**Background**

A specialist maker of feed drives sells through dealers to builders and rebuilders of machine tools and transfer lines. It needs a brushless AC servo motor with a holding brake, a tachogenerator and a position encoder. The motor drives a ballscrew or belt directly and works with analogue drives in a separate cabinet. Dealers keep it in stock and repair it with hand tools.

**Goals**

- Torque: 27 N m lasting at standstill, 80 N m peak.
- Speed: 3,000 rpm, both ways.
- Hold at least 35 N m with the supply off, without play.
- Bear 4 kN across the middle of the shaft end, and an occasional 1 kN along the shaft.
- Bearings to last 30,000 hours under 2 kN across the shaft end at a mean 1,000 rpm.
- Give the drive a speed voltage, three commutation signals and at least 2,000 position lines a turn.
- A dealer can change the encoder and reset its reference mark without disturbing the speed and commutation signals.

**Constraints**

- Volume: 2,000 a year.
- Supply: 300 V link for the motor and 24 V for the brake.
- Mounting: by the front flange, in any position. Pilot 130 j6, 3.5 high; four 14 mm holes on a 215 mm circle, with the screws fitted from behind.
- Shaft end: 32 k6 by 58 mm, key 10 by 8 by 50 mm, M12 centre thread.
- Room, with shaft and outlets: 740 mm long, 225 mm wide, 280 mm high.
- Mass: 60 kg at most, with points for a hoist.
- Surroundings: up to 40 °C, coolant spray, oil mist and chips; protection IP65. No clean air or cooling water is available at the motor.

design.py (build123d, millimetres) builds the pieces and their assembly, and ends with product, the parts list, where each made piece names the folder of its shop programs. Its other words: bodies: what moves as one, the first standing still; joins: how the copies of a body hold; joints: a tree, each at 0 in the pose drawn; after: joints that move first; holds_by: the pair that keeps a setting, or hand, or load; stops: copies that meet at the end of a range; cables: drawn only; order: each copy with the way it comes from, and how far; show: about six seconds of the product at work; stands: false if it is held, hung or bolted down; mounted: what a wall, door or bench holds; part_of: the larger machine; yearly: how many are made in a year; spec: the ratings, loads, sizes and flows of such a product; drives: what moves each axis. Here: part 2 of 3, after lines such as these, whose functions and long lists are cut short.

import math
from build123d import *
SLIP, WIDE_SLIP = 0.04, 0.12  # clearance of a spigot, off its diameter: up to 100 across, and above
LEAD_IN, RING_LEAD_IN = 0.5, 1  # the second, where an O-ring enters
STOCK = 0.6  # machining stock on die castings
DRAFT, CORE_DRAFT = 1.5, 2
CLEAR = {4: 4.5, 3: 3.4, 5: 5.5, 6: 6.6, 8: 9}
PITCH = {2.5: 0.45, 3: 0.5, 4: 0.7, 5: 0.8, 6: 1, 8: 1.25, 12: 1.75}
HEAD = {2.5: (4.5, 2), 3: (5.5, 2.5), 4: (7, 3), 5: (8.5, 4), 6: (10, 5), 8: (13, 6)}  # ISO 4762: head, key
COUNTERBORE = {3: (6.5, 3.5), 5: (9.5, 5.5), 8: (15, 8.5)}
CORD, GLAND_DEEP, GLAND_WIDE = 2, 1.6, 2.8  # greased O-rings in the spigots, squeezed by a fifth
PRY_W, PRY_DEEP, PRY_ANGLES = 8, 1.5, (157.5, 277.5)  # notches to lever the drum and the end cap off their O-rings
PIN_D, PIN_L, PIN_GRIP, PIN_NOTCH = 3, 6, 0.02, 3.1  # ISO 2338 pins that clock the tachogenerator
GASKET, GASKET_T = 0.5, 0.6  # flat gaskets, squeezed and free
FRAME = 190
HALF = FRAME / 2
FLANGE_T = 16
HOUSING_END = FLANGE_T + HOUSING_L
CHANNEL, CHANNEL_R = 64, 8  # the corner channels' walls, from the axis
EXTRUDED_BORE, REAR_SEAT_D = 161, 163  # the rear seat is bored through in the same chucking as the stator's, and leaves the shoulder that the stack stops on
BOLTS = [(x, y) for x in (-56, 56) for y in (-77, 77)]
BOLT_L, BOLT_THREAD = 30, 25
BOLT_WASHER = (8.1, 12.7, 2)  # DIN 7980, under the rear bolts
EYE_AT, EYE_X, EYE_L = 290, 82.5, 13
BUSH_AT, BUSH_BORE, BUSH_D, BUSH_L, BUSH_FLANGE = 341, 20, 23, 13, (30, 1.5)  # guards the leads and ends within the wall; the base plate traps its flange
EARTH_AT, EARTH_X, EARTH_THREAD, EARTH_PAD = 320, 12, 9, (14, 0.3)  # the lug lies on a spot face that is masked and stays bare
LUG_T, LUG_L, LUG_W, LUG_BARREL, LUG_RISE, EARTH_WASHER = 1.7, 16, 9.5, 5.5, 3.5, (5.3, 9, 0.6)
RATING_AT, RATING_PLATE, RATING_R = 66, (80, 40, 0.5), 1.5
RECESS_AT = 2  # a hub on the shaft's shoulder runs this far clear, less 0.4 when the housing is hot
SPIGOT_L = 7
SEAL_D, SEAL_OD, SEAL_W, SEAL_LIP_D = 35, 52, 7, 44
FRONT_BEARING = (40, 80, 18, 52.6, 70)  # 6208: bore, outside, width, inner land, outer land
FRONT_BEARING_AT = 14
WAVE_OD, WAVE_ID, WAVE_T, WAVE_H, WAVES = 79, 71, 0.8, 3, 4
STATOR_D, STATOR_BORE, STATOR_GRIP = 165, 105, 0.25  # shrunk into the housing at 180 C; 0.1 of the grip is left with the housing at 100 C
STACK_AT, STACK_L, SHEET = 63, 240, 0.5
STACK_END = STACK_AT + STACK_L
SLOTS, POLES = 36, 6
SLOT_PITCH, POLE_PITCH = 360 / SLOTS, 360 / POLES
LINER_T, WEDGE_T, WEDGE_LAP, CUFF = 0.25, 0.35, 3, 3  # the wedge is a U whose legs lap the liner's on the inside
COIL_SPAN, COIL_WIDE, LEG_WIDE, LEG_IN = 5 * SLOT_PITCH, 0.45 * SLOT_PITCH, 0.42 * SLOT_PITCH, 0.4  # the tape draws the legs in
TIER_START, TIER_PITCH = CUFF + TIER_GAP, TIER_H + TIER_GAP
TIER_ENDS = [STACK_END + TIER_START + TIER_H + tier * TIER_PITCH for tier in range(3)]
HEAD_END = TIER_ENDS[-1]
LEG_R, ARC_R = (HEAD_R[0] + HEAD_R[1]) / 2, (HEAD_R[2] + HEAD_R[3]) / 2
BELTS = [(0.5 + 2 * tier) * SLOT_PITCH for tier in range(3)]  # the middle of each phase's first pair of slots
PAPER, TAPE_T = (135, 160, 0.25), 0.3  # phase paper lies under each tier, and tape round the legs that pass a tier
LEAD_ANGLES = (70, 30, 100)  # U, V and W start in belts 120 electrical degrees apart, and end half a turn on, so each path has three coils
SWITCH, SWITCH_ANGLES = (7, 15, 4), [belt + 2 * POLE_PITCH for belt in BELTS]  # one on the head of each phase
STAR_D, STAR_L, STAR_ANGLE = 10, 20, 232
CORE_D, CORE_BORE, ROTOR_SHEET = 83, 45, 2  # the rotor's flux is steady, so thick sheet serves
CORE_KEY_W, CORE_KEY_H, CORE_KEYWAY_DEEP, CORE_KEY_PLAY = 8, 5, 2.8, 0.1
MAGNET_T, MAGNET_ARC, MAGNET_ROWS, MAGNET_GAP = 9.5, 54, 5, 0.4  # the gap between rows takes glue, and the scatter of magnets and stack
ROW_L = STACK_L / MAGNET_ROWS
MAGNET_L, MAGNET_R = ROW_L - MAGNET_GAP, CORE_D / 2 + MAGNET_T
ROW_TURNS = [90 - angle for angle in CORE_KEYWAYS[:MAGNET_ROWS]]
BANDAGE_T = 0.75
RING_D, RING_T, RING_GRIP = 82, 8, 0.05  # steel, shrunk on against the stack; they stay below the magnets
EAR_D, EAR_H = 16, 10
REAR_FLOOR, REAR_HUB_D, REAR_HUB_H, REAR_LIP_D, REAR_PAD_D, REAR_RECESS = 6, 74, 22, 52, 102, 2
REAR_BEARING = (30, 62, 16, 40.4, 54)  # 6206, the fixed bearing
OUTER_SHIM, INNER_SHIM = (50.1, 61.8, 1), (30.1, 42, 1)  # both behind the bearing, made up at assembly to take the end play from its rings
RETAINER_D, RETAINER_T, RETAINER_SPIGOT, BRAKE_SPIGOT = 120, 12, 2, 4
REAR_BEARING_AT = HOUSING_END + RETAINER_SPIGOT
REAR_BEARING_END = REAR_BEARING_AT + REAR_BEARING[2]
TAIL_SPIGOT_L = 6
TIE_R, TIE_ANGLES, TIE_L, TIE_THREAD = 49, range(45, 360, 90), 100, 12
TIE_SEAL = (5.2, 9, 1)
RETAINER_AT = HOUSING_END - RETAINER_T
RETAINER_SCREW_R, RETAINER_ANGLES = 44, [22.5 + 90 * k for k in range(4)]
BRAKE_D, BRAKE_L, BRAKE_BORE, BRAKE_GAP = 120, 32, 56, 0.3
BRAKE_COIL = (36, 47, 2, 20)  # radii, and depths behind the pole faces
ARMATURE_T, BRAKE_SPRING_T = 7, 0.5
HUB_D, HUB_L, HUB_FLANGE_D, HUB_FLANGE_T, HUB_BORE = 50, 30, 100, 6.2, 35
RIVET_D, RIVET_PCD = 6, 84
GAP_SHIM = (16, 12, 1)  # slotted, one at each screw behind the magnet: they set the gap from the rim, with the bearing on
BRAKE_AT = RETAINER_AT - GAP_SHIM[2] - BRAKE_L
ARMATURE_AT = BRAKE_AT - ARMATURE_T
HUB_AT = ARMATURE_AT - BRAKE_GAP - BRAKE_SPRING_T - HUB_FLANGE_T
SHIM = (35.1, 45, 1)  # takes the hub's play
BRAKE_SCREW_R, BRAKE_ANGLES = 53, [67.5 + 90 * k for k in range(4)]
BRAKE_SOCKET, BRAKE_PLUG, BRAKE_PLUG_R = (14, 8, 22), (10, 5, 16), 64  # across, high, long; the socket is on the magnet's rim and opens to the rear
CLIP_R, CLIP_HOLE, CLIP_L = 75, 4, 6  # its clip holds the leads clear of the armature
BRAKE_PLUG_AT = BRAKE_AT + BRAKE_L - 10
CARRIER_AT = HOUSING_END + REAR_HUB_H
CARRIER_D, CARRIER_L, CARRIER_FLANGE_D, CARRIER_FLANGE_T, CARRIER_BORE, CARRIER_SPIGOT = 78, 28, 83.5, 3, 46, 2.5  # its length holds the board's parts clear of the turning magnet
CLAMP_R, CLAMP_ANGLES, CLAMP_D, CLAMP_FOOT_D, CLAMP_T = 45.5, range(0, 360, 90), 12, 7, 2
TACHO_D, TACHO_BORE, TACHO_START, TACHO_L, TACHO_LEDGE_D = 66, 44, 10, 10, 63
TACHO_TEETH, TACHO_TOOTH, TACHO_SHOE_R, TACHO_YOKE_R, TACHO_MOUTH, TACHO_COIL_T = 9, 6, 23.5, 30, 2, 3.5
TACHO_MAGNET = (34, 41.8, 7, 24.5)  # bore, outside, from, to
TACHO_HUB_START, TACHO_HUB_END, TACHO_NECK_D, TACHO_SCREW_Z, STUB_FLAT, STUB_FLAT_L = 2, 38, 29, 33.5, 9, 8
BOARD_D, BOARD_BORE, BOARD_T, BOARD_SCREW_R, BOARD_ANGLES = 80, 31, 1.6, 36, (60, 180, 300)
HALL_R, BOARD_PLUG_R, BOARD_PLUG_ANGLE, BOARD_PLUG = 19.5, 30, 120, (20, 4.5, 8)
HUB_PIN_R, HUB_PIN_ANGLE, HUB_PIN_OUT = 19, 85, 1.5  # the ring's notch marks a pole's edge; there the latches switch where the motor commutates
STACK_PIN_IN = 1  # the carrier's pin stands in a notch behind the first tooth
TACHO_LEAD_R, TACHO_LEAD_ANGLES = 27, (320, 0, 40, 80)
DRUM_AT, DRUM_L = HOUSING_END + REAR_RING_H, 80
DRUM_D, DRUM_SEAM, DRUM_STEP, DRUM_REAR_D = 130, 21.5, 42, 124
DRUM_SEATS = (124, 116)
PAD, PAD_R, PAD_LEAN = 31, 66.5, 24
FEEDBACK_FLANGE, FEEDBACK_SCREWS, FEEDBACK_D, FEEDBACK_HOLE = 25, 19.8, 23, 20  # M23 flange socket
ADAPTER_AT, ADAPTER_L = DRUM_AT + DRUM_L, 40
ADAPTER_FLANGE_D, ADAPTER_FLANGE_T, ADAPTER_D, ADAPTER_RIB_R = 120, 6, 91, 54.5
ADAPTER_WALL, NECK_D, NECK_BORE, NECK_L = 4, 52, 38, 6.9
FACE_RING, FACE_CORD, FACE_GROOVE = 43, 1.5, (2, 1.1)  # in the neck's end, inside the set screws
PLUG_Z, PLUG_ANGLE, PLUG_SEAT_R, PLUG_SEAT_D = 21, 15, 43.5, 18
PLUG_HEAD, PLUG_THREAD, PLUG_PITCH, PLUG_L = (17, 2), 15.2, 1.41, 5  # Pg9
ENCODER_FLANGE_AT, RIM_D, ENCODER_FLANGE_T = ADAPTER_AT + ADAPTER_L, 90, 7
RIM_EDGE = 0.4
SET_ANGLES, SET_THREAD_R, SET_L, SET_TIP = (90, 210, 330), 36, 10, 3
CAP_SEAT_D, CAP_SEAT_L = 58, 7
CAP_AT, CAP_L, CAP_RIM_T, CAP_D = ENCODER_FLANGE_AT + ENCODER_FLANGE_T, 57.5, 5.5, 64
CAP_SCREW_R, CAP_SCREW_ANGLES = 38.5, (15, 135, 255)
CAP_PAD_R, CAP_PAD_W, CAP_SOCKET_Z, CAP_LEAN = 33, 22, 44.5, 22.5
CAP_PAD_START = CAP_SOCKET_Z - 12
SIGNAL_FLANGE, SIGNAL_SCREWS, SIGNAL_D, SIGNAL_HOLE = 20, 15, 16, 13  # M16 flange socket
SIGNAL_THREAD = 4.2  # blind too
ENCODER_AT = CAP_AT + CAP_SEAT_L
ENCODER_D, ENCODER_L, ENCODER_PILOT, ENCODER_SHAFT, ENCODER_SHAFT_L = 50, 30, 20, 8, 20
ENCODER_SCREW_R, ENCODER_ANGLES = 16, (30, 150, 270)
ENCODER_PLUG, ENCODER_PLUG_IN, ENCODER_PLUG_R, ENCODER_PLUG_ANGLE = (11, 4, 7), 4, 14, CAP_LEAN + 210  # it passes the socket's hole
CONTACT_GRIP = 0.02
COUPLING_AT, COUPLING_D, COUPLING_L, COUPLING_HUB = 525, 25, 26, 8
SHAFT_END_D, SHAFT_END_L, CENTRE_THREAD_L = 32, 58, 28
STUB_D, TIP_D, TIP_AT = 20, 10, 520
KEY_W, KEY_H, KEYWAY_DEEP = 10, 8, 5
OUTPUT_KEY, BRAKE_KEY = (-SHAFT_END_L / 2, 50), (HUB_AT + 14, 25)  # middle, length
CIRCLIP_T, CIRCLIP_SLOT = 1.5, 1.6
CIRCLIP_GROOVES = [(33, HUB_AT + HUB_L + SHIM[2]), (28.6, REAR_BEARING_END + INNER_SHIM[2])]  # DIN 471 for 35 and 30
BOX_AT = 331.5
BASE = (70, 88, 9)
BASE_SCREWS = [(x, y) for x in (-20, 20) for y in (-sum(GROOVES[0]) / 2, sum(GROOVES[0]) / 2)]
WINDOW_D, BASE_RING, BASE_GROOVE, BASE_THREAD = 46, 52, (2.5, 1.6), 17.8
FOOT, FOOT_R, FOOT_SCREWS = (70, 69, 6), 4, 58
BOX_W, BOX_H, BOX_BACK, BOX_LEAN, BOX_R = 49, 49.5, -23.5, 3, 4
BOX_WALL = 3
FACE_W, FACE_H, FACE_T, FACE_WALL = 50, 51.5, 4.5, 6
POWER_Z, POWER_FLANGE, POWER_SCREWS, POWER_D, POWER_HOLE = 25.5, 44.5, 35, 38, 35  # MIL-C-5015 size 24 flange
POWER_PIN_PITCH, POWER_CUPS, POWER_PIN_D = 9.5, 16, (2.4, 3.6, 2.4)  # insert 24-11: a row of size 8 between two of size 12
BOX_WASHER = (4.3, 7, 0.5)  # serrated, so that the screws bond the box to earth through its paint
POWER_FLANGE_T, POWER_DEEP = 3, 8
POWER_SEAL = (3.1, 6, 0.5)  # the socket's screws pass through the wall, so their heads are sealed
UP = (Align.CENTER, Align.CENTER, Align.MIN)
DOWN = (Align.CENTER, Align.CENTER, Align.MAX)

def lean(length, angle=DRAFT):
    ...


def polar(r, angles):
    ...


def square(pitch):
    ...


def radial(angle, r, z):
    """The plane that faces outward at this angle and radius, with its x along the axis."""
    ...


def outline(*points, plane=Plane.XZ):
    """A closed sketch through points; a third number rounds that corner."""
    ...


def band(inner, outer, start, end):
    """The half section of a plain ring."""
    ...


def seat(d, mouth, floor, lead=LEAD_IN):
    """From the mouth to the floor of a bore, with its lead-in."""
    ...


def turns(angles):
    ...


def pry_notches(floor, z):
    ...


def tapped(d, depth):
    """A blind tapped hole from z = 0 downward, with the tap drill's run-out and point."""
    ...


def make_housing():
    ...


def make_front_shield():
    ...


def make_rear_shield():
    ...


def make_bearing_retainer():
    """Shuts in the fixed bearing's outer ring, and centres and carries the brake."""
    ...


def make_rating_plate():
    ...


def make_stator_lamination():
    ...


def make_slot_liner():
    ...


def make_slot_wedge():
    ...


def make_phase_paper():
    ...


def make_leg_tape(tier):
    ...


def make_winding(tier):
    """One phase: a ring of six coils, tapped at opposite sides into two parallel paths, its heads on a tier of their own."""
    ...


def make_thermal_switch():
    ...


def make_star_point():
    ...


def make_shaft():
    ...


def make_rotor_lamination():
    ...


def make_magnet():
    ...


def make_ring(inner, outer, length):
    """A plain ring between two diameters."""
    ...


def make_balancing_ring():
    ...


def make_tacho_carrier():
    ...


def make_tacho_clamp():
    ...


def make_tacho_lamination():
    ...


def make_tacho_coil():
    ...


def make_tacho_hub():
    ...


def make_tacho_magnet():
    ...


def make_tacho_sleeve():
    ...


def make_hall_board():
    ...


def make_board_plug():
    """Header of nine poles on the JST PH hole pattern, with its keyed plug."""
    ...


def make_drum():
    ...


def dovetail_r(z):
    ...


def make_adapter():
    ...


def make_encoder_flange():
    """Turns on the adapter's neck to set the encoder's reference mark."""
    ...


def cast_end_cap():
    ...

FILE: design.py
def make_end_cap():
    with BuildPart() as cap:
        add(cast_end_cap())
        revolve(outline((0, CAP_SEAT_L + 1), *seat(CAP_SEAT_D, 0, CAP_SEAT_L + 1, RING_LEAD_IN)[::-1], (RIM_D / 2 - RIM_EDGE, 0), (RIM_D / 2, RIM_EDGE), (RIM_D / 2, CAP_RIM_T + 1), (RIM_D, CAP_RIM_T + 1),
                        (RIM_D, -2), (0, -2)), Axis.Z, mode=Mode.SUBTRACT)
        with Locations(*polar(CAP_SCREW_R, CAP_SCREW_ANGLES)):
            Hole(CLEAR[4] / 2)
        extrude(pry_notches(CAP_SCREW_R, 0), amount=PRY_DEEP, mode=Mode.SUBTRACT)
        with Locations(radial(90, CAP_PAD_R, CAP_PAD_START)):
            Box(CAP_L, CAP_D, 10, align=(Align.MIN, Align.CENTER, Align.MIN), mode=Mode.SUBTRACT)
        with Locations(radial(90, CAP_PAD_R, CAP_SOCKET_Z)):
            Hole(SIGNAL_HOLE / 2, 10)
            with Locations(*square(SIGNAL_SCREWS)):
                add(tapped(2.5, SIGNAL_THREAD), mode=Mode.SUBTRACT)
    return cap.part


# ================================================================ Power box

def make_base_plate():
    middle = (BASE_RING + CORD) / 2
    with BuildPart() as plate:
        Box(*BASE, align=UP)
        revolve(band(middle - BASE_GROOVE[0] / 2, middle + BASE_GROOVE[0] / 2, 0, BASE_GROOVE[1]), Axis.Z, mode=Mode.SUBTRACT)
        with Locations((0, 0, BASE[2])):
            Hole(WINDOW_D / 2)
            with Locations(*BASE_SCREWS):
                CounterBoreHole(CLEAR[5] / 2, COUNTERBORE[5][0] / 2, COUNTERBORE[5][1])
            with Locations(*square(FOOT_SCREWS)):
                Hole(4 / 2)
    return plate.part


def make_box_gasket():
    with BuildPart() as gasket:
        with BuildSketch():
            RectangleRounded(*FOOT[:2], FOOT_R)
            Circle(WINDOW_D / 2, mode=Mode.SUBTRACT)
            with Locations(*square(FOOT_SCREWS)):
                Circle(CLEAR[4] / 2, mode=Mode.SUBTRACT)
        extrude(amount=GASKET_T)
    return gasket.part


def box_body(back, front, width, bottom, top, radius, front_lean):
    with BuildPart() as body:
        with BuildSketch(Plane.XY.offset(bottom)):
            with Locations(((back + front) / 2, 0)):
                RectangleRounded(front - back, width, radius)
        with BuildSketch(Plane.XY.offset(top)):
            with Locations(((back + BOX_LEAN + front - front_lean) / 2, 0)):
                RectangleRounded(front - front_lean - back - BOX_LEAN, width - 2 * lean(top - bottom), radius)
        loft()
        fillet(body.edges().group_by(Axis.Z)[-1], radius - 0.5)
    return body.part


def box_room():
    return box_body(BOX_BACK + BOX_WALL, FOOT[0] / 2 - FACE_WALL + 0.5, BOX_W - 2 * BOX_WALL, -1, BOX_H - BOX_WALL, 2, 1.2)


def cast_power_box():
    front = FOOT[0] / 2
    with BuildPart() as casting:
        with BuildSketch(Plane.XY.offset(-STOCK)):
            RectangleRounded(*FOOT[:2], FOOT_R)
        extrude(amount=FOOT[2] + STOCK, taper=DRAFT)
        add(box_body(BOX_BACK, front - 0.5, BOX_W, 1, BOX_H, BOX_R, 0))
        with BuildSketch(Plane.XY.offset(-STOCK)):
            with Locations((front - FACE_T - 0.5, 0)):
                Rectangle(FACE_T + 0.5 + STOCK + lean(FACE_H, 0.75), FACE_W + 1, align=(Align.MIN, Align.CENTER))
        extrude(amount=FACE_H + STOCK, taper=0.75)
        fillet(casting.edges().filter_by(Axis.X).group_by(Axis.Z)[-1], 2)
        add(box_room(), mode=Mode.SUBTRACT)
    return casting.part


POWER_FACE = Plane((FOOT[0] / 2, 0, POWER_Z), x_dir=(0, 1, 0), z_dir=(1, 0, 0))


def make_power_box():
    with BuildPart() as box:
        add(cast_power_box())
        split(bisect_by=Plane.XY)  # the foot is faced for its gasket
        with Locations(*square(FOOT_SCREWS)):
            Hole(CLEAR[4] / 2)
        with Locations(POWER_FACE):
            Box(FOOT[1], 3 * POWER_Z, 5, align=UP, mode=Mode.SUBTRACT)
            Hole(POWER_HOLE / 2, POWER_DEEP)
            with Locations(*square(POWER_SCREWS)):
                Hole(3 / 2, POWER_DEEP)
    return box.part


# ================================================================ Bought units

def raceway(inner_land, width, gap=0):
    """Where the balls run in the inner ring."""
    return [(inner_land / 2 + gap, 0.28 * width + gap), (inner_land / 2 - 2 + gap, 0.4 * width + gap), (inner_land / 2 - 2 + gap, 0.6 * width - gap), (inner_land / 2 + gap, 0.72 * width - gap)]


def make_bearing_inner(bore, outside, width, inner_land, outer_land):
    with BuildPart() as ring:
        revolve(outline((bore / 2, 0, 1), (inner_land / 2, 0), *raceway(inner_land, width), (inner_land / 2, width), (bore / 2, width, 1)), Axis.Z)
    return ring.part


def make_bearing_outer(bore, outside, width, inner_land, outer_land):
    """The outer ring with its balls and its two seals."""
    lip, land = inner_land / 2 + 0.02, outer_land / 2
    with BuildPart() as ring:
        revolve(outline((lip, 0.6), (land, 0.6), (land, 0), (outside / 2, 0, 1), (outside / 2, width, 1), (land, width), (land, width - 0.6), (lip, width - 0.6),
                        *raceway(inner_land, width, 0.02)[::-1]), Axis.Z)
    return ring.part


def make_wave_washer():
    wave = (WAVE_H - WAVE_T) / 2
    edges = [Edge.make_spline([(x, y, wave + wave * math.cos(WAVES * math.atan2(y, x))) for x, y in polar(d / 2, range(0, 360, 9))], periodic=True) for d in (WAVE_ID, WAVE_OD)]
    with BuildPart() as washer:
        extrude(Face.make_surface_from_curves(*edges), amount=WAVE_T, dir=(0, 0, 1))
    return washer.part


def make_shaft_seal():
    r, h, w = SEAL_D / 2, (SEAL_OD - SEAL_D) / 2, SEAL_W
    case = [(0.93, 0), (1, 0.1), (1, 0.9), (0.93, 1), (0.76, 1), (0.72, 0.95), (0.72, 0.28)]
    lips = [(0.3, 0.28), (0.25, 0.42), (0.3, 0.56), (0.3, 0.76), (0.36, 0.8), (0.36, 0.88), (0.3, 0.95), (0.23, 0.95), (0, 0.72), (0.205, 0.28), (0.21, 0.18), (0, 0.1), (0, 0.04), (0.22, 0)]
    with BuildPart() as seal:
        revolve(outline(*[(r + a * h, b * w) for a, b in case], *[(r + a * w, b * w) for a, b in lips]), Axis.Z)
    return seal.part


def make_key(length, width=KEY_W, height=KEY_H):
    with BuildPart() as key:
        with BuildSketch():
            SlotOverall(length, width)
        extrude(amount=height)
        chamfer(key.edges().group_by(Axis.Z)[0] + key.edges().group_by(Axis.Z)[-1], 0.5)
    return key.part


def make_circlip(groove, back, lug, gap):
    inner = groove / 2
    across = gap
    with BuildPart() as ring:
        with BuildSketch():
            with Locations((0, 0.2 * back)):
                Circle(inner + 0.8 * back)
            with Locations((-across, -0.6 * inner), (across, -0.6 * inner)):
                Rectangle(gap, inner + lug, align=(Align.CENTER, Align.MAX))
            Circle(inner + lug, mode=Mode.INTERSECT)
            Circle(inner, mode=Mode.SUBTRACT)
            Rectangle(gap, inner + 2 * lug, align=(Align.CENTER, Align.MAX), mode=Mode.SUBTRACT)
            down = math.sqrt((inner + lug - 2.3) ** 2 - across ** 2)
            with Locations((-across, -down), (across, -down)):
                Circle(1, mode=Mode.SUBTRACT)
        extrude(amount=CIRCLIP_T)
    return ring.part


def make_brake_magnet():
    inner, outer, _, deep = BRAKE_COIL
    recess = BRAKE_L - BRAKE_SPIGOT
    with BuildPart() as body:
        revolve(outline((BRAKE_BORE / 2, 0), (inner, 0), (inner, deep), (outer, deep), (outer, 0), (BRAKE_D / 2, 0), (BRAKE_D / 2, BRAKE_L),
                        *seat(REAR_BEARING[1], BRAKE_L, recess), (BRAKE_BORE / 2, recess)), Axis.Z)
        with Locations((0, 0, BRAKE_L)), Locations(*polar(BRAKE_SCREW_R, BRAKE_ANGLES)):
            add(tapped(5, 12), mode=Mode.SUBTRACT)
        with Locations(radial(90, outer - 1, deep - 5)):  # the way out for the leads
            Cylinder(3.5, BRAKE_D, align=UP, mode=Mode.SUBTRACT)
    return body.part


def plug_outline(width, height, grip=0):
    """A plug's section, keyed by one cut corner."""
    x, y = (width + grip) / 2, (height + grip) / 2
    return outline((-x, -y), (x, -y), (x, y - 1.5), (x - 1.5, y), (-x, y), plane=Plane.XY)


def make_plug(width, height, length):
    with BuildPart() as plug:
        extrude(plug_outline(width, height, CONTACT_GRIP), amount=length)
        chamfer(plug.edges().group_by(Axis.Z)[0], 0.4)
    return plug.part


def make_brake_socket():
    width, height, length = BRAKE_SOCKET
    with BuildPart() as socket:
        with Locations((0, BRAKE_D / 2 + height, BRAKE_L)):
            Box(width, height + 1, length, align=(Align.CENTER, Align.MAX, Align.MAX))
            Box(2 * CLIP_HOLE, CLIP_R + CLIP_HOLE - 0.5 - BRAKE_D / 2 - height, CLIP_L, align=(Align.CENTER, Align.MIN, Align.MAX))
        Cylinder(BRAKE_D / 2, BRAKE_L, align=UP, mode=Mode.SUBTRACT)
        with Locations((0, CLIP_R, BRAKE_L)):
            Hole(CLIP_HOLE / 2)
            Box(CLIP_HOLE, 1.5, CLIP_L, align=(Align.MIN, Align.CENTER, Align.MAX), mode=Mode.SUBTRACT)
        with BuildSketch(Plane.XY.offset(BRAKE_PLUG_AT - BRAKE_AT)):
            with Locations((0, BRAKE_PLUG_R)):
                add(plug_outline(*BRAKE_PLUG[:2]))
        extrude(amount=length, mode=Mode.SUBTRACT)
    return socket.part


def make_gap_shim():
    with BuildPart() as shim:
        with BuildSketch():
            RectangleRounded(*GAP_SHIM[:2], 1.5)
            with Locations((-GAP_SHIM[0] / 2, 0)):
                SlotCenterToCenter(GAP_SHIM[0], CLEAR[5], mode=Mode.SUBTRACT)
        extrude(amount=GAP_SHIM[2])
    return shim.part


def make_brake_armature():
    with BuildPart() as armature:
        add(make_ring(BRAKE_BORE, BRAKE_D - 2, ARMATURE_T))
        with PolarLocations(RIVET_PCD / 2, 3):  # the rivets that hang it on the flat spring
            Cylinder(RIVET_D / 2, HUB_FLANGE_T - 1, align=DOWN)
    return armature.part


def make_brake_spring():
    with BuildPart() as spring:
        add(make_ring(2 * RIVET_PCD - HUB_FLANGE_D, HUB_FLANGE_D, BRAKE_SPRING_T))
        with PolarLocations(RIVET_PCD / 2, 3):
            Hole(RIVET_D / 2 + 0.03)
    return spring.part


def make_brake_hub():
    with BuildPart() as hub:
        revolve(outline((HUB_FLANGE_D / 2, 0), (HUB_FLANGE_D / 2, HUB_FLANGE_T), (HUB_D / 2, HUB_FLANGE_T), (HUB_D / 2, HUB_L), *seat(HUB_BORE, 0, HUB_L)[::-1]), Axis.Z)
        Box(KEY_W, HUB_BORE / 2 + 3.3, HUB_L, align=(Align.CENTER, Align.MIN, Align.MIN), mode=Mode.SUBTRACT)
        with PolarLocations(RIVET_PCD / 2, 3):
            Hole(RIVET_D / 2 + 0.03)
    return hub.part


def make_encoder_body():
    with BuildPart() as body:
        Cylinder(ENCODER_D / 2, ENCODER_L, align=UP)
        chamfer(body.edges().filter_by(GeomType.CIRCLE), 1)
        Cylinder((ENCODER_PILOT - SLIP) / 2, 3, align=DOWN)
        with Locations((0, 0, ENCODER_L - 10)):
            Cylinder(ENCODER_SHAFT / 2 + 0.03, ENCODER_L, align=DOWN, mode=Mode.SUBTRACT)
        with Locations(*[Location((x, y, 0), (180, 0, 0)) for x, y in polar(ENCODER_SCREW_R, ENCODER_ANGLES)]):
            add(tapped(3, 6), mode=Mode.SUBTRACT)
        with BuildSketch(Plane.XY.offset(ENCODER_L)):  # the socket for its lead
            with turns([ENCODER_PLUG_ANGLE - 90]), Locations((0, ENCODER_PLUG_R)):
                add(plug_outline(*ENCODER_PLUG[:2]))
        extrude(amount=-ENCODER_PLUG_IN, mode=Mode.SUBTRACT)
    return body.part


def make_encoder_shaft():
    with BuildPart() as shaft:
        revolve(outline((0, -ENCODER_SHAFT_L), (ENCODER_SHAFT / 2 - LEAD_IN, -ENCODER_SHAFT_L), (ENCODER_SHAFT / 2, LEAD_IN - ENCODER_SHAFT_L),
                        (ENCODER_SHAFT / 2, ENCODER_L - 10), (0, ENCODER_L - 10)), Axis.Z)
    return shaft.part


def make_coupling():
    r, far = COUPLING_D / 2, COUPLING_L - COUPLING_HUB
    folds = [(r - 0.5 - 3 * (k % 2 == 0), COUPLING_HUB + (far - COUPLING_HUB) * k / 8) for k in range(9)]
    with BuildPart() as coupling:
        revolve(outline((TIP_D / 2, 0), (r, 0), (r, COUPLING_HUB), *folds, (r, far), (r, COUPLING_L), (ENCODER_SHAFT / 2, COUPLING_L), (ENCODER_SHAFT / 2, far),
                        (r - 4.5, far), (r - 4.5, COUPLING_HUB), (TIP_D / 2, COUPLING_HUB)), Axis.Z)
        for z in (COUPLING_HUB / 2, COUPLING_L - COUPLING_HUB / 2):  # each hub's slit, and the socket of its clamp screw
            with Locations((0, 0, z)):
                Box(1, r, COUPLING_HUB, align=(Align.CENTER, Align.MIN, Align.CENTER), mode=Mode.SUBTRACT)
            with Locations(radial(0, 4, z)), Locations((0, -8.5)):
                Cylinder(2.5, r, align=UP, mode=Mode.SUBTRACT)
    return coupling.part


def make_socket_flange(width, pitch, thickness, hole, bore=0):
    with BuildPart() as flange:
        with BuildSketch():
            RectangleRounded(width, width, (width - pitch) / 2)
            with Locations(*square(pitch)):
                Circle(hole / 2, mode=Mode.SUBTRACT)
            if bore:
                Circle(bore / 2, mode=Mode.SUBTRACT)
        extrude(amount=thickness)
    return flange.part


def make_socket(width, pitch, thickness, hole, d, high, rear_d, rear_l, cups, pins):
    """A flange socket, its mouth toward +z, with a key in its shell and solder cups behind; a pin is x, y and its diameter."""
    with BuildPart() as socket:
        add(make_socket_flange(width, pitch, thickness, hole))
        Cylinder(d / 2, high, align=UP)
        Cylinder(rear_d / 2, rear_l, align=DOWN)
        with Locations((0, 0, high)):
            Cylinder(d / 2 - 1.5, high / 2, align=DOWN, mode=Mode.SUBTRACT)
            with Locations((0, d / 2 - 1.5)):
                Box(1.5, 1.5, high / 2, align=DOWN)
        for x, y, pin_d in pins:
            with Locations((x, y, -cups)):
                Cylinder(pin_d / 2, cups + high - 3, align=UP)
    return socket.part


def signal_pins(outer, inner):
    return [(x, y, 1) for x, y in polar(outer, range(0, 360, 40)) + polar(inner, range(0, 360, 120))]


def make_dust_cap(bore, d, top_d, high, rim=0):
    with BuildPart() as cap:
        crown = [(d / 2, high - 4), (d / 2 + rim, high - 4), (d / 2 + rim, high, 1), (d / 2 - 2, high), (d / 2 - 2.5, high - 0.5), (0, high - 0.5)] if rim else [(top_d / 2, high, 0.8), (0, high)]
        revolve(outline((bore / 2, 0), (d / 2, 0), *crown, (0, high - 1.5), (bore / 2, high - 1.5)), Axis.Z)
    return cap.part


def make_access_plug():
    with BuildPart() as plug:
        Cylinder(PLUG_HEAD[0] / 2, PLUG_HEAD[1], align=UP)
        chamfer(plug.edges().group_by(Axis.Z)[-1], 0.4)
        Cylinder(PLUG_THREAD / 2, PLUG_L, align=DOWN)
        with Locations((0, 0, PLUG_HEAD[1])):
            Box(11, 1.2, 1.5, align=DOWN, mode=Mode.SUBTRACT)
    return plug.part


def make_eye_bolt():
    """DIN 580 M8."""
    with BuildPart() as eye:
        revolve(outline((0, -EYE_L), (3.25, -EYE_L), (4, 0.75 - EYE_L), (4, 0), (10, 0), (10, 2.7), (2.3, 6), (0, 6)), Axis.Z)
        with Locations(Location((0, 0, 18), (0, 90, 0))):
            Torus(14, 4)
    return eye.part


def make_earth_lug():
    with BuildPart() as lug:
        with BuildSketch():
            SlotCenterPoint((1, 0), (0, 0), LUG_W)
            Circle(EARTH_WASHER[0] / 2, mode=Mode.SUBTRACT)
        extrude(amount=LUG_T)
        with BuildSketch(Plane.YZ.offset(LUG_L)):
            with Locations((0, LUG_RISE)):
                Circle(LUG_BARREL / 2)
        extrude(amount=LUG_W / 2 + 0.25 - LUG_L)
    return lug.part


def make_serrated_washer(inner, outer, thickness):
    """Drawn pressed flat."""
    with BuildPart() as washer:
        add(make_ring(inner, outer, thickness))
        with PolarLocations(outer / 2, 14):
            Box((outer - inner) / 2, 0.3, thickness, align=UP, mode=Mode.SUBTRACT)
    return washer.part


def make_spring_washer(inner, outer, thickness):
    """DIN 7980, drawn pressed flat."""
    with BuildPart() as washer:
        add(make_ring(inner, outer, thickness))
        Box(outer, 0.8, thickness, align=(Align.MIN, Align.CENTER, Align.MIN), mode=Mode.SUBTRACT)
    return washer.part


def make_pin():
    """ISO 2338."""
    with BuildPart() as pin:
        Cylinder(PIN_D / 2, PIN_L, align=UP)
        chamfer(pin.edges().filter_by(GeomType.CIRCLE), 0.3)
    return pin.part


def make_lead_bush():
    flange, t = BUSH_FLANGE[0] / 2, BUSH_FLANGE[1]
    with BuildPart() as bush:
        revolve(outline((BUSH_BORE / 2, 0, 1), (flange, 0), (flange, -t), (BUSH_D / 2, -t), (BUSH_D / 2, -BUSH_L), (BUSH_BORE / 2, -BUSH_L, 0.5)), Axis.Z)
    return bush.part


def make_o_ring(bore, cord):
    with BuildPart() as ring:
        Torus((bore + cord) / 2, cord / 2)
    return ring.part


def make_spigot_ring(d):
    """The O-ring of whole millimetres for a spigot's groove."""
    return make_o_ring(round(d - 2 * GLAND_DEEP), CORD)


def shank(d, length):
    return [(0, -length), (0.38 * d, -length), (d / 2, 0.12 * d - length), (d / 2, 0)]


def make_screw(profile, key, deep):
    with BuildPart() as screw:
        revolve(outline(*profile), Axis.Z)
        with BuildSketch(Plane.XY.offset(profile[-1][1])):
            RegularPolygon(key / 2, 6, major_radius=False)
        extrude(amount=-deep, mode=Mode.SUBTRACT)
    return screw.part


def make_cap_screw(d, length):
    """ISO 4762."""
    head, key = HEAD[d]
    return make_screw([*shank(d, length), (head / 2, 0), (head / 2, 0.9 * d), (0.45 * head, d), (0, d)], key, 0.55 * d)


def make_button_screw(length):
    """ISO 7380 M4."""
    return make_screw([*shank(4, length), (3.8, 0), (3.8, 0.33), (3, 1.4, 3), (1.55, 2.2), (0, 2.2)], 2.5, 1.3)


def make_set_screw(d, length):
    """ISO 4026."""
    return make_screw([*shank(d, length), (0, 0)], d / 2, 0.39 * length)


# ================================================================ Places

AXIS = Location(Plane((0, 0, HALF), x_dir=(0, -1, 0), z_dir=(-1, 0, 0)))
FLIP = Rot(180, 0, 0)
UNDER = Pos(0, 0, -(GASKET + GASKET_T) / 2)  # from a face to the gasket that it squeezes


def at(station, angle=0):
    return AXIS * Pos(0, 0, station) * Rot(0, 0, angle)


def facing(angle, r, station):
    return AXIS * Location(radial(angle, r, station))


def both_heads(start, length, angle=0):
    """The places of a piece that begins so far from the stack, at its front and at its rear."""
    return [at(STACK_AT - start - length, angle), at(STACK_END + start, angle)]


def spread(place, points, z=0):
    return [place * Pos(x, y, z) for x, y in points]


BASE_PLACE = Pos(-BOX_AT, 0, FRAME)
BOX_PLACE = BASE_PLACE * Pos(0, 0, BASE[2] + GASKET)
POWER_PLACE = BOX_PLACE * Location(POWER_FACE) * Pos(0, 0, GASKET)
FEEDBACK_PLACE = facing(90 - PAD_LEAN, PAD_R + GASKET, DRUM_AT + DRUM_SEAM)
SIGNAL_PLACE = facing(90 + CAP_LEAN, CAP_PAD_R + GASKET, CAP_AT + CAP_SOCKET_Z)
PLUG_PLACE = facing(PLUG_ANGLE, PLUG_SEAT_R + GASKET, ADAPTER_AT + PLUG_Z)
EARTH_PLACE = facing(90, HALF - EARTH_PAD[1], EARTH_AT) * Pos(0, EARTH_X)
ENCODER_PLUG_PLACE = at(ENCODER_AT + ENCODER_L - ENCODER_PLUG_IN, ENCODER_PLUG_ANGLE - 90) * Pos(0, ENCODER_PLUG_R)
BOARD_AT = CARRIER_AT + CARRIER_L
POWER_PINS = [(x * POWER_PIN_PITCH, y * POWER_PIN_PITCH, d) for y, d in zip((-1, 0, 1), POWER_PIN_D) for x in (-1, 0, 1)]
STATOR_SHEETS, ROTOR_SHEETS, TACHO_SHEETS = round(STACK_L / SHEET), round(STACK_L / ROTOR_SHEET), round(TACHO_L / SHEET)
ROW_SHEETS = ROTOR_SHEETS // MAGNET_ROWS
MAGNET_ANGLES = [turn + (k + 0.5) * POLE_PITCH for turn in ROW_TURNS for k in range(POLES)]

if __name__ == "__main__":
    lamination, liner, wedge = make_stator_lamination(), make_slot_liner(), make_slot_wedge()
    rotor_sheet, magnet, ring = make_rotor_lamination(), make_magnet(), make_balancing_ring()
    tacho_sheet, tacho_coil, clamp, switch, eye = make_tacho_lamination(), make_tacho_coil(), make_tacho_clamp(), make_thermal_switch(), make_eye_bolt()
    m8x30, m6x16, m5x100, m5x20, m5x16 = (make_cap_screw(*size) for size in ((8, BOLT_L), (6, 16), (5, TIE_L), (5, 20), (5, 16)))
    m4x14, m4x12, m3x8, m25x6 = (make_cap_screw(*size) for size in ((4, 14), (4, 12), (3, 8), (2.5, 6)))
    button, set_screw, pin, paper, tape_v, tape_w = make_button_screw(12), make_set_screw(4, SET_L), make_pin(), make_phase_paper(), make_leg_tape(1), make_leg_tape(2)
    tie_seal, power_seal, gap_shim = make_ring(*TIE_SEAL), make_ring(*POWER_SEAL), make_gap_shim()
    bolt_washer, box_washer = make_spring_washer(*BOLT_WASHER), make_serrated_washer(*BOX_WASHER)
    first_coil = SLOT_PITCH + COIL_SPAN / 2

    assembly = Compound(children=[
        at(FLANGE_T) * make_housing(),  # Housing-1
        at(0) * make_front_shield(),  # Front shield-1
        at(HOUSING_END) * make_rear_shield(),  # Rear shield-1
        at(FLANGE_T + SPIGOT_L / 2) * make_spigot_ring(STATOR_D),  # Front O-ring-1
        at(HOUSING_END - SPIGOT_L / 2) * make_spigot_ring(REAR_SEAT_D),  # Rear O-ring-1
        *[p * FLIP * m8x30 for p in spread(at(COUNTERBORE[8][1]), BOLTS)],  # Shield bolt
        *[p * m8x30 for p in spread(at(HOUSING_END + EAR_H + BOLT_WASHER[2]), BOLTS)],  # Shield bolt
        *[p * bolt_washer for p in spread(at(HOUSING_END + EAR_H), BOLTS)],  # Shield washer
        facing(90, CHANNEL, EYE_AT) * Pos(0, EYE_X) * eye,  # Eye bolt-1
        facing(90, CHANNEL, EYE_AT) * Pos(0, -EYE_X) * eye,  # Eye bolt-2
        facing(90, HALF, RATING_AT) * make_rating_plate(),  # Rating plate-1

        *[at(STACK_AT + k * SHEET) * lamination for k in range(STATOR_SHEETS)],  # Stator lamination
        *[at(STACK_AT - CUFF, k * SLOT_PITCH) * liner for k in range(SLOTS)],  # Slot liner
        *[at(STACK_AT - CUFF, k * SLOT_PITCH) * wedge for k in range(SLOTS)],  # Slot wedge
        at(STACK_AT, first_coil) * make_winding(0),  # Winding U-1
        at(STACK_AT, first_coil + 2 * SLOT_PITCH) * make_winding(1),  # Winding V-1
        at(STACK_AT, first_coil + 4 * SLOT_PITCH) * make_winding(2),  # Winding W-1
        *[p * paper for tier in range(3) for p in both_heads(CUFF + tier * TIER_PITCH, PAPER[2])],  # Phase paper
        *[p * tape_v for k in range(POLES) for p in both_heads(TIER_START, TIER_PITCH, BELTS[1] + k * POLE_PITCH)],  # Leg tape V
        *[p * tape_w for k in range(POLES) for p in both_heads(TIER_START, 2 * TIER_PITCH, BELTS[2] + k * POLE_PITCH)],  # Leg tape W
        *[at(end, a) * Pos(LEG_R, 0) * switch for end, a in zip(TIER_ENDS, SWITCH_ANGLES)],  # Thermal switch
        at(HEAD_END + STAR_D / 2, STAR_ANGLE) * Pos(ARC_R - 1, 0) * make_star_point(),  # Star point-1

        at(0) * make_shaft(),  # Shaft-1
        *[at(s) * ring for s in (STACK_AT - RING_T, STACK_END)],  # Balancing ring
        facing(90, CORE_BORE / 2 - CORE_KEYWAY_DEEP, STACK_AT + STACK_L / 2) * make_key(STACK_L, CORE_KEY_W, CORE_KEY_H),  # Core key-1
        *[at(STACK_AT + k * ROTOR_SHEET, ROW_TURNS[k // ROW_SHEETS]) * rotor_sheet for k in range(ROTOR_SHEETS)],  # Rotor lamination
        *[at(STACK_AT + k // POLES * ROW_L + MAGNET_GAP / 2, a) * magnet for k, a in enumerate(MAGNET_ANGLES)],  # Magnet

        at(STACK_AT) * make_ring(2 * MAGNET_R, 2 * (MAGNET_R + BANDAGE_T), STACK_L),  # Bandage-1
        facing(90, SHAFT_END_D / 2 - KEYWAY_DEEP, OUTPUT_KEY[0]) * make_key(OUTPUT_KEY[1]),  # Output key-1
        at(RECESS_AT) * make_shaft_seal(),  # Shaft seal-1
        at(FRONT_BEARING_AT - WAVE_H) * make_wave_washer(),  # Wave washer-1
        at(FRONT_BEARING_AT) * make_bearing_inner(*FRONT_BEARING),  # Front bearing inner-1
        at(FRONT_BEARING_AT) * make_bearing_outer(*FRONT_BEARING),  # Front bearing outer-1
        at(REAR_BEARING_AT) * make_bearing_inner(*REAR_BEARING),  # Rear bearing inner-1
        at(REAR_BEARING_AT) * make_bearing_outer(*REAR_BEARING),  # Rear bearing outer-1
        at(REAR_BEARING_END) * make_ring(*OUTER_SHIM),  # Outer ring shim-1
        at(REAR_BEARING_END) * make_ring(*INNER_SHIM),  # Inner ring shim-1
        at(CIRCLIP_GROOVES[1][1]) * make_circlip(CIRCLIP_GROOVES[1][0], 3.5, 5, 4.2),  # Bearing circlip-1
        at(RETAINER_AT) * make_bearing_retainer(),  # Bearing retainer-1
        *[p * m6x16 for p in spread(at(HOUSING_END + REAR_FLOOR), polar(RETAINER_SCREW_R, RETAINER_ANGLES))],  # Retainer screw

        facing(90, HUB_BORE / 2 - KEYWAY_DEEP, BRAKE_KEY[0]) * make_key(BRAKE_KEY[1]),  # Brake key-1
        at(HUB_AT + HUB_L) * make_ring(*SHIM),  # Brake shim-1
        at(HUB_AT) * make_brake_hub(),  # Brake hub-1
        at(HUB_AT + HUB_FLANGE_T) * make_brake_spring(),  # Brake spring-1
        at(ARMATURE_AT) * make_brake_armature(),  # Brake armature-1
        at(BRAKE_AT) * make_brake_magnet(),  # Brake magnet-1
        at(BRAKE_AT + BRAKE_COIL[2]) * make_ring(2 * BRAKE_COIL[0], 2 * BRAKE_COIL[1], BRAKE_COIL[3] - BRAKE_COIL[2]),  # Brake coil-1
        at(BRAKE_AT) * make_brake_socket(),  # Brake socket-1
        at(BRAKE_PLUG_AT) * Pos(0, BRAKE_PLUG_R) * make_plug(*BRAKE_PLUG),  # Brake plug-1
        *[at(BRAKE_AT + BRAKE_L, a) * Pos(BRAKE_SCREW_R, 0) * gap_shim for a in BRAKE_ANGLES],  # Gap shim
        at(CIRCLIP_GROOVES[0][1]) * make_circlip(CIRCLIP_GROOVES[0][0], 3.9, 5.6, 5),  # Brake circlip-1
        *[p * m5x16 for p in spread(at(HOUSING_END - COUNTERBORE[5][1]), polar(BRAKE_SCREW_R, BRAKE_ANGLES))],  # Brake screw

        at(CARRIER_AT) * make_tacho_carrier(),  # Tacho carrier-1
        *[p * clamp for p in spread(at(CARRIER_AT), polar(CLAMP_R, CLAMP_ANGLES))],  # Tacho clamp
        *[p * m4x12 for p in spread(at(CARRIER_AT + CARRIER_FLANGE_T + CLAMP_T), polar(CLAMP_R, CLAMP_ANGLES))],  # Clamp screw
        *[at(CARRIER_AT + TACHO_START + k * SHEET) * tacho_sheet for k in range(TACHO_SHEETS)],  # Tacho lamination
        *[at(CARRIER_AT + TACHO_START, k * 360 / TACHO_TEETH) * tacho_coil for k in range(TACHO_TEETH)],  # Tacho coil
        at(CARRIER_AT) * make_tacho_hub(),  # Tacho hub-1
        at(CARRIER_AT + TACHO_MAGNET[2]) * make_tacho_magnet(),  # Tacho magnet-1
        facing(0, TACHO_D / 2 - STACK_PIN_IN, CARRIER_AT + TACHO_START + TACHO_L / 2) * pin,  # Tacho pin-1
        at(CARRIER_AT + TACHO_MAGNET[2] + HUB_PIN_OUT - PIN_L, HUB_PIN_ANGLE) * Pos(HUB_PIN_R, 0) * pin,  # Tacho pin-2
        at(CARRIER_AT + TACHO_MAGNET[2]) * make_tacho_sleeve(),  # Tacho sleeve-1
        facing(90, STUB_FLAT + 5, CARRIER_AT + TACHO_SCREW_Z) * make_set_screw(4, 5),  # Hub set screw-1
        at(BOARD_AT) * make_hall_board(),  # Hall board-1
        at(BOARD_AT + BOARD_T, BOARD_PLUG_ANGLE) * Pos(BOARD_PLUG_R, 0) * make_board_plug(),  # Board plug-1
        *[p * m3x8 for p in spread(at(BOARD_AT + BOARD_T), polar(BOARD_SCREW_R, BOARD_ANGLES))],  # Board screw

        at(DRUM_AT + TAIL_SPIGOT_L / 2) * make_spigot_ring(DRUM_SEATS[0]),  # Drum O-ring-1
        at(DRUM_AT, -PAD_LEAN) * make_drum(),  # Drum-1
        FEEDBACK_PLACE * UNDER * make_socket_flange(FEEDBACK_FLANGE, FEEDBACK_SCREWS, GASKET_T, 2.7, FEEDBACK_HOLE),  # Feedback gasket-1
        FEEDBACK_PLACE * make_socket(FEEDBACK_FLANGE, FEEDBACK_SCREWS, 2.5, 2.7, FEEDBACK_D, 21, FEEDBACK_HOLE - 0.4, 7, 11, signal_pins(6.5, 2.3)),  # Feedback socket-1
        *[p * m25x6 for p in spread(FEEDBACK_PLACE, square(FEEDBACK_SCREWS), 2.5)],  # Socket screw
        FEEDBACK_PLACE * Pos(0, 0, 9.5) * make_dust_cap(FEEDBACK_D - 0.08, 25, 25, 13, rim=1.7),  # Feedback cap-1

        at(ADAPTER_AT - TAIL_SPIGOT_L / 2) * make_spigot_ring(DRUM_SEATS[1]),  # Adapter O-ring-1
        at(ADAPTER_AT) * make_adapter(),  # Adapter-1
        *[p * tie_seal for p in spread(at(ADAPTER_AT + ADAPTER_FLANGE_T), polar(TIE_R, TIE_ANGLES))],  # Tie seal
        *[p * m5x100 for p in spread(at(ADAPTER_AT + ADAPTER_FLANGE_T + TIE_SEAL[2]), polar(TIE_R, TIE_ANGLES))],  # Tie screw
        PLUG_PLACE * UNDER * make_ring(PLUG_THREAD, PLUG_SEAT_D - 0.4, GASKET_T),  # Plug gasket-1
        PLUG_PLACE * Rot(0, 0, -30) * make_access_plug(),  # Access plug-1
        at((ENCODER_FLANGE_AT + NECK_L - FACE_GROOVE[1] + CAP_AT) / 2) * make_o_ring(FACE_RING, FACE_CORD),  # Flange O-ring-1
        at(ENCODER_FLANGE_AT) * make_encoder_flange(),  # Encoder flange-1
        *[facing(a, dovetail_r((ENCODER_FLANGE_T + SET_TIP) / 2) + SET_L, ENCODER_FLANGE_AT + ENCODER_FLANGE_T / 2) * set_screw for a in SET_ANGLES],  # Flange set screw
        at(ENCODER_AT) * make_encoder_body(),  # Encoder body-1
        at(ENCODER_AT) * make_encoder_shaft(),  # Encoder shaft-1
        ENCODER_PLUG_PLACE * make_plug(*ENCODER_PLUG),  # Encoder plug-1
        *[p * FLIP * m3x8 for p in spread(at(CAP_AT + COUNTERBORE[3][1]), polar(ENCODER_SCREW_R, ENCODER_ANGLES))],  # Encoder screw
        at(COUPLING_AT) * make_coupling(),  # Coupling-1
        at(CAP_AT + CAP_SEAT_L / 2) * make_spigot_ring(CAP_SEAT_D),  # Cap O-ring-1
        at(CAP_AT, CAP_LEAN) * make_end_cap(),  # End cap-1
        *[p * button for p in spread(at(CAP_AT + CAP_RIM_T, CAP_LEAN), polar(CAP_SCREW_R, CAP_SCREW_ANGLES))],  # Cap screw
        SIGNAL_PLACE * UNDER * make_socket_flange(SIGNAL_FLANGE, SIGNAL_SCREWS, GASKET_T, 2.7, SIGNAL_HOLE),  # Encoder gasket-1
        SIGNAL_PLACE * make_socket(SIGNAL_FLANGE, SIGNAL_SCREWS, 2, 2.7, SIGNAL_D, 19.5, SIGNAL_HOLE - 0.4, 6, 9, signal_pins(4.4, 1.6)),  # Encoder socket-1
        *[p * m25x6 for p in spread(SIGNAL_PLACE, square(SIGNAL_SCREWS), 2)],  # Socket screw
        SIGNAL_PLACE * Pos(0, 0, 5) * make_dust_cap(SIGNAL_D, 21, 19.5, 16),  # Encoder cap-1

        EARTH_PLACE * make_earth_lug(),  # Earth lug-1
        EARTH_PLACE * Pos(0, 0, LUG_T) * make_serrated_washer(*EARTH_WASHER),  # Earth washer-1
        EARTH_PLACE * Pos(0, 0, LUG_T + EARTH_WASHER[2]) * make_cap_screw(5, 10),  # Earth screw-1
        facing(90, HALF, BUSH_AT) * make_lead_bush(),  # Lead bush-1
        BASE_PLACE * Pos(0, 0, BASE_GROOVE[1] / 2) * make_o_ring(BASE_RING, CORD),  # Base O-ring-1
        BASE_PLACE * make_base_plate(),  # Base plate-1
        *[p * m5x20 for p in spread(BASE_PLACE, BASE_SCREWS, BASE[2] - COUNTERBORE[5][1])],  # Base screw
        BOX_PLACE * UNDER * make_box_gasket(),  # Box gasket-1
        BOX_PLACE * make_power_box(),  # Power box-1
        *[p * box_washer for p in spread(BOX_PLACE, square(FOOT_SCREWS), FOOT[2])],  # Box washer
        *[p * m4x14 for p in spread(BOX_PLACE, square(FOOT_SCREWS), FOOT[2] + BOX_WASHER[2])],  # Box screw
        POWER_PLACE * UNDER * make_socket_flange(POWER_FLANGE, POWER_SCREWS, GASKET_T, CLEAR[3], POWER_HOLE),  # Power gasket-1
        POWER_PLACE * make_socket(POWER_FLANGE, POWER_SCREWS, POWER_FLANGE_T, CLEAR[3], POWER_D, 25, POWER_HOLE - 1, 10, POWER_CUPS, POWER_PINS),  # Power socket-1
        *[p * power_seal for p in spread(POWER_PLACE, square(POWER_SCREWS), POWER_FLANGE_T)],  # Power screw seal
        *[p * m3x8 for p in spread(POWER_PLACE, square(POWER_SCREWS), POWER_FLANGE_T + POWER_SEAL[2])],  # Power socket screw
        POWER_PLACE * Pos(0, 0, 7) * make_dust_cap(POWER_D - 0.08, 47, 43.5, 19.5),  # Power cap-1
    ])


# ================================================================ Product

def copies(name, last, first=1):
    return [f"{name}-{k}" for k in range(first, last + 1)]


def made(folder, material, finish, **more):
    return {"folder": folder, "material": material, "finish": finish, **more}


def bought(name, material, finish, grams, **more):
    return {"bought": name, "material": material, "finish": finish, "grams": grams, **more}


def standard(name, finish="blackened steel", **more):
    return {"bought": name, "finish": finish, **more}


def thread(male, d, pitch, start, end):
    return {"male": male, "d": d, "pitch": pitch, "from": list(start), "to": list(end)}


def put(names, way=None, travel=None):
    step = {"put": [names] if isinstance(names, str) else names}
    return {**step, "from": list(way), "travel": travel} if way else step


def stacked(names, way, travel):
    return [put(name, way, travel) for name in names]


def wound(*names):
    return {"put": list(names), "in_place": "wound"}


def bonded(names):
    return [[a, b, "glue"] for a, b in zip(names, names[1:])]


def outward(angle):
    return tuple(facing(angle, 1, 0).position - facing(angle, 0, 0).position)


def spot(r, angle, station):
    return facing(angle, r, station).position


def above(station, y, height):
    return Vector(-station, y, HALF + height)


def on(place, x, y, z):
    return (place * Pos(x, y, z)).position


def wire(d, finish, *points):
    """A lead of the fixed link that runs smoothly through the points."""
    ways = [(points[min(k + 1, len(points) - 1)] - p).normalized() + (p - points[max(k - 1, 0)]).normalized() if 0 < k < len(points) - 1
            else points[1] - p if k == 0 else p - points[-2] for k, p in enumerate(points)]
    return {"d": d, "finish": finish, "through": [["frame", [round(v, 2) for v in p], [round(v, 3) for v in way.normalized()]] for p, way in zip(points, ways)]}


def in_box(*points):
    return [on(BOX_PLACE, *p) for p in points]


def to_pin(column, row):
    """The end of a lead, in a solder cup of the power socket."""
    return on(POWER_PLACE, column * POWER_PIN_PITCH, row * POWER_PIN_PITCH, -POWER_CUPS)


def loop(half_length, top, bottom, first, last):
    """A lead's spare turn and a quarter in the power box, from its back over the top, as it moves across from first to last."""
    middle, half_height = (top + bottom) / 2, (top - bottom) / 2
    return in_box(*[(half_length * x, first + (last - first) * k / 10, middle + half_height * z) for k, (x, z) in enumerate(polar(1, range(180, -271, -45)))])


def phase_loop(column):
    y = column * POWER_PIN_PITCH
    return [*loop(13.5, POWER_Z, POWER_Z - 27, y + 6, y), to_pin(column, 0)]


def from_slot(tier, half_turns=0):
    """The first stretch of a phase's lead, from its own tier to the back of the winding head."""
    angle, start = LEAD_ANGLES[tier] + 180 * half_turns, TIER_ENDS[tier]
    return [spot(LEG_R, angle, station) for station in (start, max(start + 2, HEAD_END - 4))]


def through_bush(back, y):
    return [above(BUSH_AT + back, y, height) for height in (HALF - BUSH_L, HALF)]


def star_end(side, out=0):
    return on(at(HEAD_END + STAR_D / 2, STAR_ANGLE), ARC_R - 1 + out, side * STAR_L / 2, 0)


def tacho_link(phase, first, last):
    """From coil to coil, in front of the tachogenerator's stack."""
    r, end, pitch, way = TACHO_LEAD_R + 1.5 * (phase - 1), CARRIER_AT + TACHO_START - TACHO_COIL_T, 360 / TACHO_TEETH, 1 if last > first else -1
    run = [spot(r, (k + way / 2) * pitch, end - 1.5) for k in range(first, last, way)]
    return wire(0.6, COPPER, spot(r, first * pitch, end), *run, spot(r, last * pitch, end))


def from_switch(k, side):
    """The first stretch of a thermal switch's lead, to the back of the winding head."""
    place = at(TIER_ENDS[k], SWITCH_ANGLES[k])
    return [on(place, LEG_R, side * (SWITCH[1] / 2 - 2), z) for z in (SWITCH[2], max(SWITCH[2] + 1.5, HEAD_END - TIER_ENDS[k]))]


def brake_lead(side):
    """From the brake's plug round through its clip, and along the housing to the bush."""
    y, back, turn = side * 0.95, BRAKE_PLUG_AT + BRAKE_PLUG[2], (CLIP_R - BRAKE_PLUG_R) / 2
    run = [above(station, y, CLIP_R) for station in (back, back - 4, BUSH_AT + 20, BUSH_AT + 15)]
    return [above(back, 2 * y, BRAKE_PLUG_R), above(back + turn, y, BRAKE_PLUG_R + turn), *run, *through_bush(8, y), *in_box((-17, 2 * y, 12), (-15.5, 2 * y, 27))]


PAINT, COPPER, BRIGHT = "#343538 paint", "copper", "bright steel"
FRONT, REAR, TOP = (1, 0, 0), (-1, 0, 0), (0, 0, 1)
STATOR, ROTOR, TACHO = copies("Stator lamination", STATOR_SHEETS), copies("Rotor lamination", ROTOR_SHEETS), copies("Tacho lamination", TACHO_SHEETS)
LINERS, WEDGES, MAGNETS = copies("Slot liner", SLOTS), copies("Slot wedge", SLOTS), copies("Magnet", POLES * MAGNET_ROWS)
WINDINGS = ["Winding U-1", "Winding V-1", "Winding W-1"]
PAPERS, TAPES = copies("Phase paper", 6), [copies(f"Leg tape {phase}", 2 * POLES) for phase in "VW"]
WIRE = "enamelled copper wire 1.12 mm, class F, 18 turns of 4 in hand a coil"
TAPE = "glass insulating tape, class F, half lapped"
BRAKE = "permanent-magnet holding brake 40 N m, 24 V 24 W, bore 35, 120 x 46"
ENCODER = "incremental encoder 2500 lines, 5 V 0.15 A, 50 x 30, shaft 8"
HOT_RUNNING = "FKM seals, polyurea grease for 150 C"
BEARING_6208, BEARING_6206 = f"ball bearing 6208-2RS C3, 40 x 80 x 18, {HOT_RUNNING}", f"ball bearing 6206-2RS C3, 30 x 62 x 16, {HOT_RUNNING}"

product = {
    "name": "Brushless AC servo motor with brake, tachogenerator and encoder",
    "yearly": 2000,
    "pieces": {
        "Housing": made("housing", "aluminium 6063-T6", PAINT),
        "Front shield": made("front_shield", "aluminium A356", PAINT),
        "Rear shield": made("rear_shield", "aluminium A380", PAINT),
        "Rating plate": made("rating_plate", "aluminium 5052-H32", "#4c535e paint"),
        "Stator lamination": made("stator_lamination", "electrical steel M400-50A", "grey steel"),
        "Slot liner": made("slot_liner", "PET", "#e8e0c8 plastic"),
        "Slot wedge": made("slot_wedge", "PET", "#e8e0c8 plastic"),
        "Phase paper": made("phase_paper", "PET", "#e8e0c8 plastic"),
        "Shaft": made("shaft", "steel C45", BRIGHT),
        "Balancing ring": made("balancing_ring", "steel C45", BRIGHT),
        "Rotor lamination": made("rotor_lamination", "steel DC01", "grey steel"),
        "Bearing retainer": made("bearing_retainer", "aluminium 6061-T6", "aluminium"),
        "Tacho carrier": made("tacho_carrier", "aluminium 6061-T6", "aluminium"),
        "Tacho clamp": made("tacho_clamp", "free-cutting steel 11SMnPb30", "zinc steel"),
        "Tacho lamination": made("tacho_lamination", "electrical steel M400-50A", "grey steel"),
        "Tacho hub": made("tacho_hub", "free-cutting steel 11SMnPb30", "blackened steel"),
        "Tacho sleeve": made("tacho_sleeve", "stainless steel 304", "stainless steel"),
        "Hall board": made("hall_board", "FR4", "green plastic"),
        "Drum": made("drum", "aluminium A380", PAINT),
        "Adapter": made("adapter", "aluminium A380", PAINT),
        "Encoder flange": made("encoder_flange", "aluminium 6061-T6", PAINT),
        "End cap": made("end_cap", "aluminium A380", PAINT),
        "Base plate": made("base_plate", "aluminium 6061-T6", PAINT),
        "Box gasket": made("box_gasket", "rubber FKM", "black rubber"),
        "Power box": made("power_box", "aluminium A380", PAINT),

        # of the windings, their tapes, the bandage and the tacho coils only the wire and the tape are bought: the maker winds them in place
        "Winding U": bought(WIRE + ", phase U", COPPER, COPPER, 2750),
        "Winding V": bought(WIRE + ", phase V", COPPER, COPPER, 2920),
        "Winding W": bought(WIRE + ", phase W", COPPER, COPPER, 3090),
        "Leg tape V": bought(TAPE + ", 11.5 wide", "glass fibre", "white plastic", 0.3),
        "Leg tape W": bought(TAPE + ", 23 wide", "glass fibre", "white plastic", 0.6),
        "Thermal switch": bought("bimetal winding protector, 140 C, opens when hot, 2.5 A", "steel", "white plastic", 2),
        "Star point": bought("insulated crimp splice 25 mm2", COPPER, "yellow plastic", 9),
        "Magnet": bought("ferrite arc magnet Y30H-2, R41.5 x R51 x 47.6, 54 degrees", "ferrite", "#3a3a3c plastic", 96),
        "Bandage": bought("resin-impregnated glass banding tape, class F", "glass fibre", "#c9b878 plastic", 104),
        "Tacho coil": bought("enamelled copper wire 0.4 mm, 44 turns", COPPER, COPPER, 2),
        "Tacho magnet": bought("ferrite ring magnet 41.8 x 34 x 17.5, six poles, notched at a pole's edge", "ferrite", "#3a3a3c plastic", 41),
        "Front bearing inner": bought(BEARING_6208, "bearing steel 100Cr6", BRIGHT, 115),
        "Front bearing outer": bought(BEARING_6208, "bearing steel 100Cr6", BRIGHT, 255),
        "Rear bearing inner": bought(BEARING_6206, "bearing steel 100Cr6", BRIGHT, 62),
        "Rear bearing outer": bought(BEARING_6206, "bearing steel 100Cr6", BRIGHT, 138),
        "Wave washer": bought("wave spring washer for bearing 6208, 79 x 71 x 0.8, 4 waves, free height 5, 200 N at 3", "spring steel", BRIGHT, 6),
        "Shaft seal": bought("rotary shaft seal 35 x 52 x 7, type AS, FKM", "rubber", "black rubber", 18),
        "Output key": bought("parallel key DIN6885 A 10 x 8 x 50, steel C45", "steel C45", BRIGHT, 30),
        "Brake key": bought("parallel key DIN6885 A 10 x 8 x 25, steel C45", "steel C45", BRIGHT, 14),
        "Core key": bought("key steel DIN 6880 8 x 5 x 240, round ends, steel C45", "steel C45", BRIGHT, 74),
        "Gap shim": bought("slotted shim for M5, 16 x 12 x 1, from a set of 0.5 to 1.5 in steps of 0.05", "stainless steel 304", "stainless steel", 1),
        "Brake shim": bought("shim ring 35 x 45 x 1, steel, DIN 988", "steel", BRIGHT, 5),
        "Outer ring shim": bought("shim ring 50 x 62 x 1, steel, DIN 988", "steel", BRIGHT, 8),
        "Inner ring shim": bought("shim ring 30 x 42 x 1, steel, DIN 988", "steel", BRIGHT, 5),
        "Brake circlip": bought("shaft circlip DIN 471 35 x 1.5, groove 33 x 1.6", "spring steel", "blackened steel", 4),
        "Bearing circlip": bought("shaft circlip DIN 471 30 x 1.5, groove 28.6 x 1.6", "spring steel", "blackened steel", 3.2),
        "Brake magnet": bought(BRAKE, "mild steel S235", "zinc steel", 1700,
                               threads=[thread(False, 5, PITCH[5], (x, y, BRAKE_L), (x, y, BRAKE_L - 12)) for x, y in polar(BRAKE_SCREW_R, BRAKE_ANGLES)]),
        "Brake coil": bought(BRAKE, COPPER, COPPER, 280),
        "Brake socket": bought(BRAKE, "PPS-GF40", "dark grey plastic", 3),
        "Brake plug": bought("keyed crimp plug, 2 poles, 5 A, for 150 C", "PPS-GF40", "white plastic", 1.5),
        "Brake armature": bought(BRAKE, "mild steel S235", "grey steel", 470),
        "Brake spring": bought(BRAKE, "spring steel", "blackened steel", 16),
        "Brake hub": bought(BRAKE, "steel C45", BRIGHT, 510),
        "Encoder body": bought(ENCODER, "aluminium", "black plastic", 120,
                               threads=[thread(False, 3, PITCH[3], (x, y, 0), (x, y, 6)) for x, y in polar(ENCODER_SCREW_R, ENCODER_ANGLES)]),
        "Encoder shaft": bought(ENCODER, "stainless steel 303", "stainless steel", 20),
        "Encoder plug": bought("keyed crimp plug, 8 poles, pitch 1.25, 1 A", "PA6", "white plastic", 0.4),
        "Coupling": bought("bellows coupling 25 x 26 with clamp hubs, bores 10 and 8", "stainless steel 304", "stainless steel", 30),
        "Board plug": bought("keyed header and crimp plug, 9 poles, pitch 2, 2 A, for 125 C", "PBT-GF30", "white plastic", 1.5),
        "Power socket": bought("flange socket MIL-C-5015 size 24-11, 9 poles, 500 V, 3 x 46 A and 6 x 23 A", "aluminium", PAINT, 70),
        "Feedback socket": bought("flange socket M23, 12 poles, 7 A", "zinc", PAINT, 35),
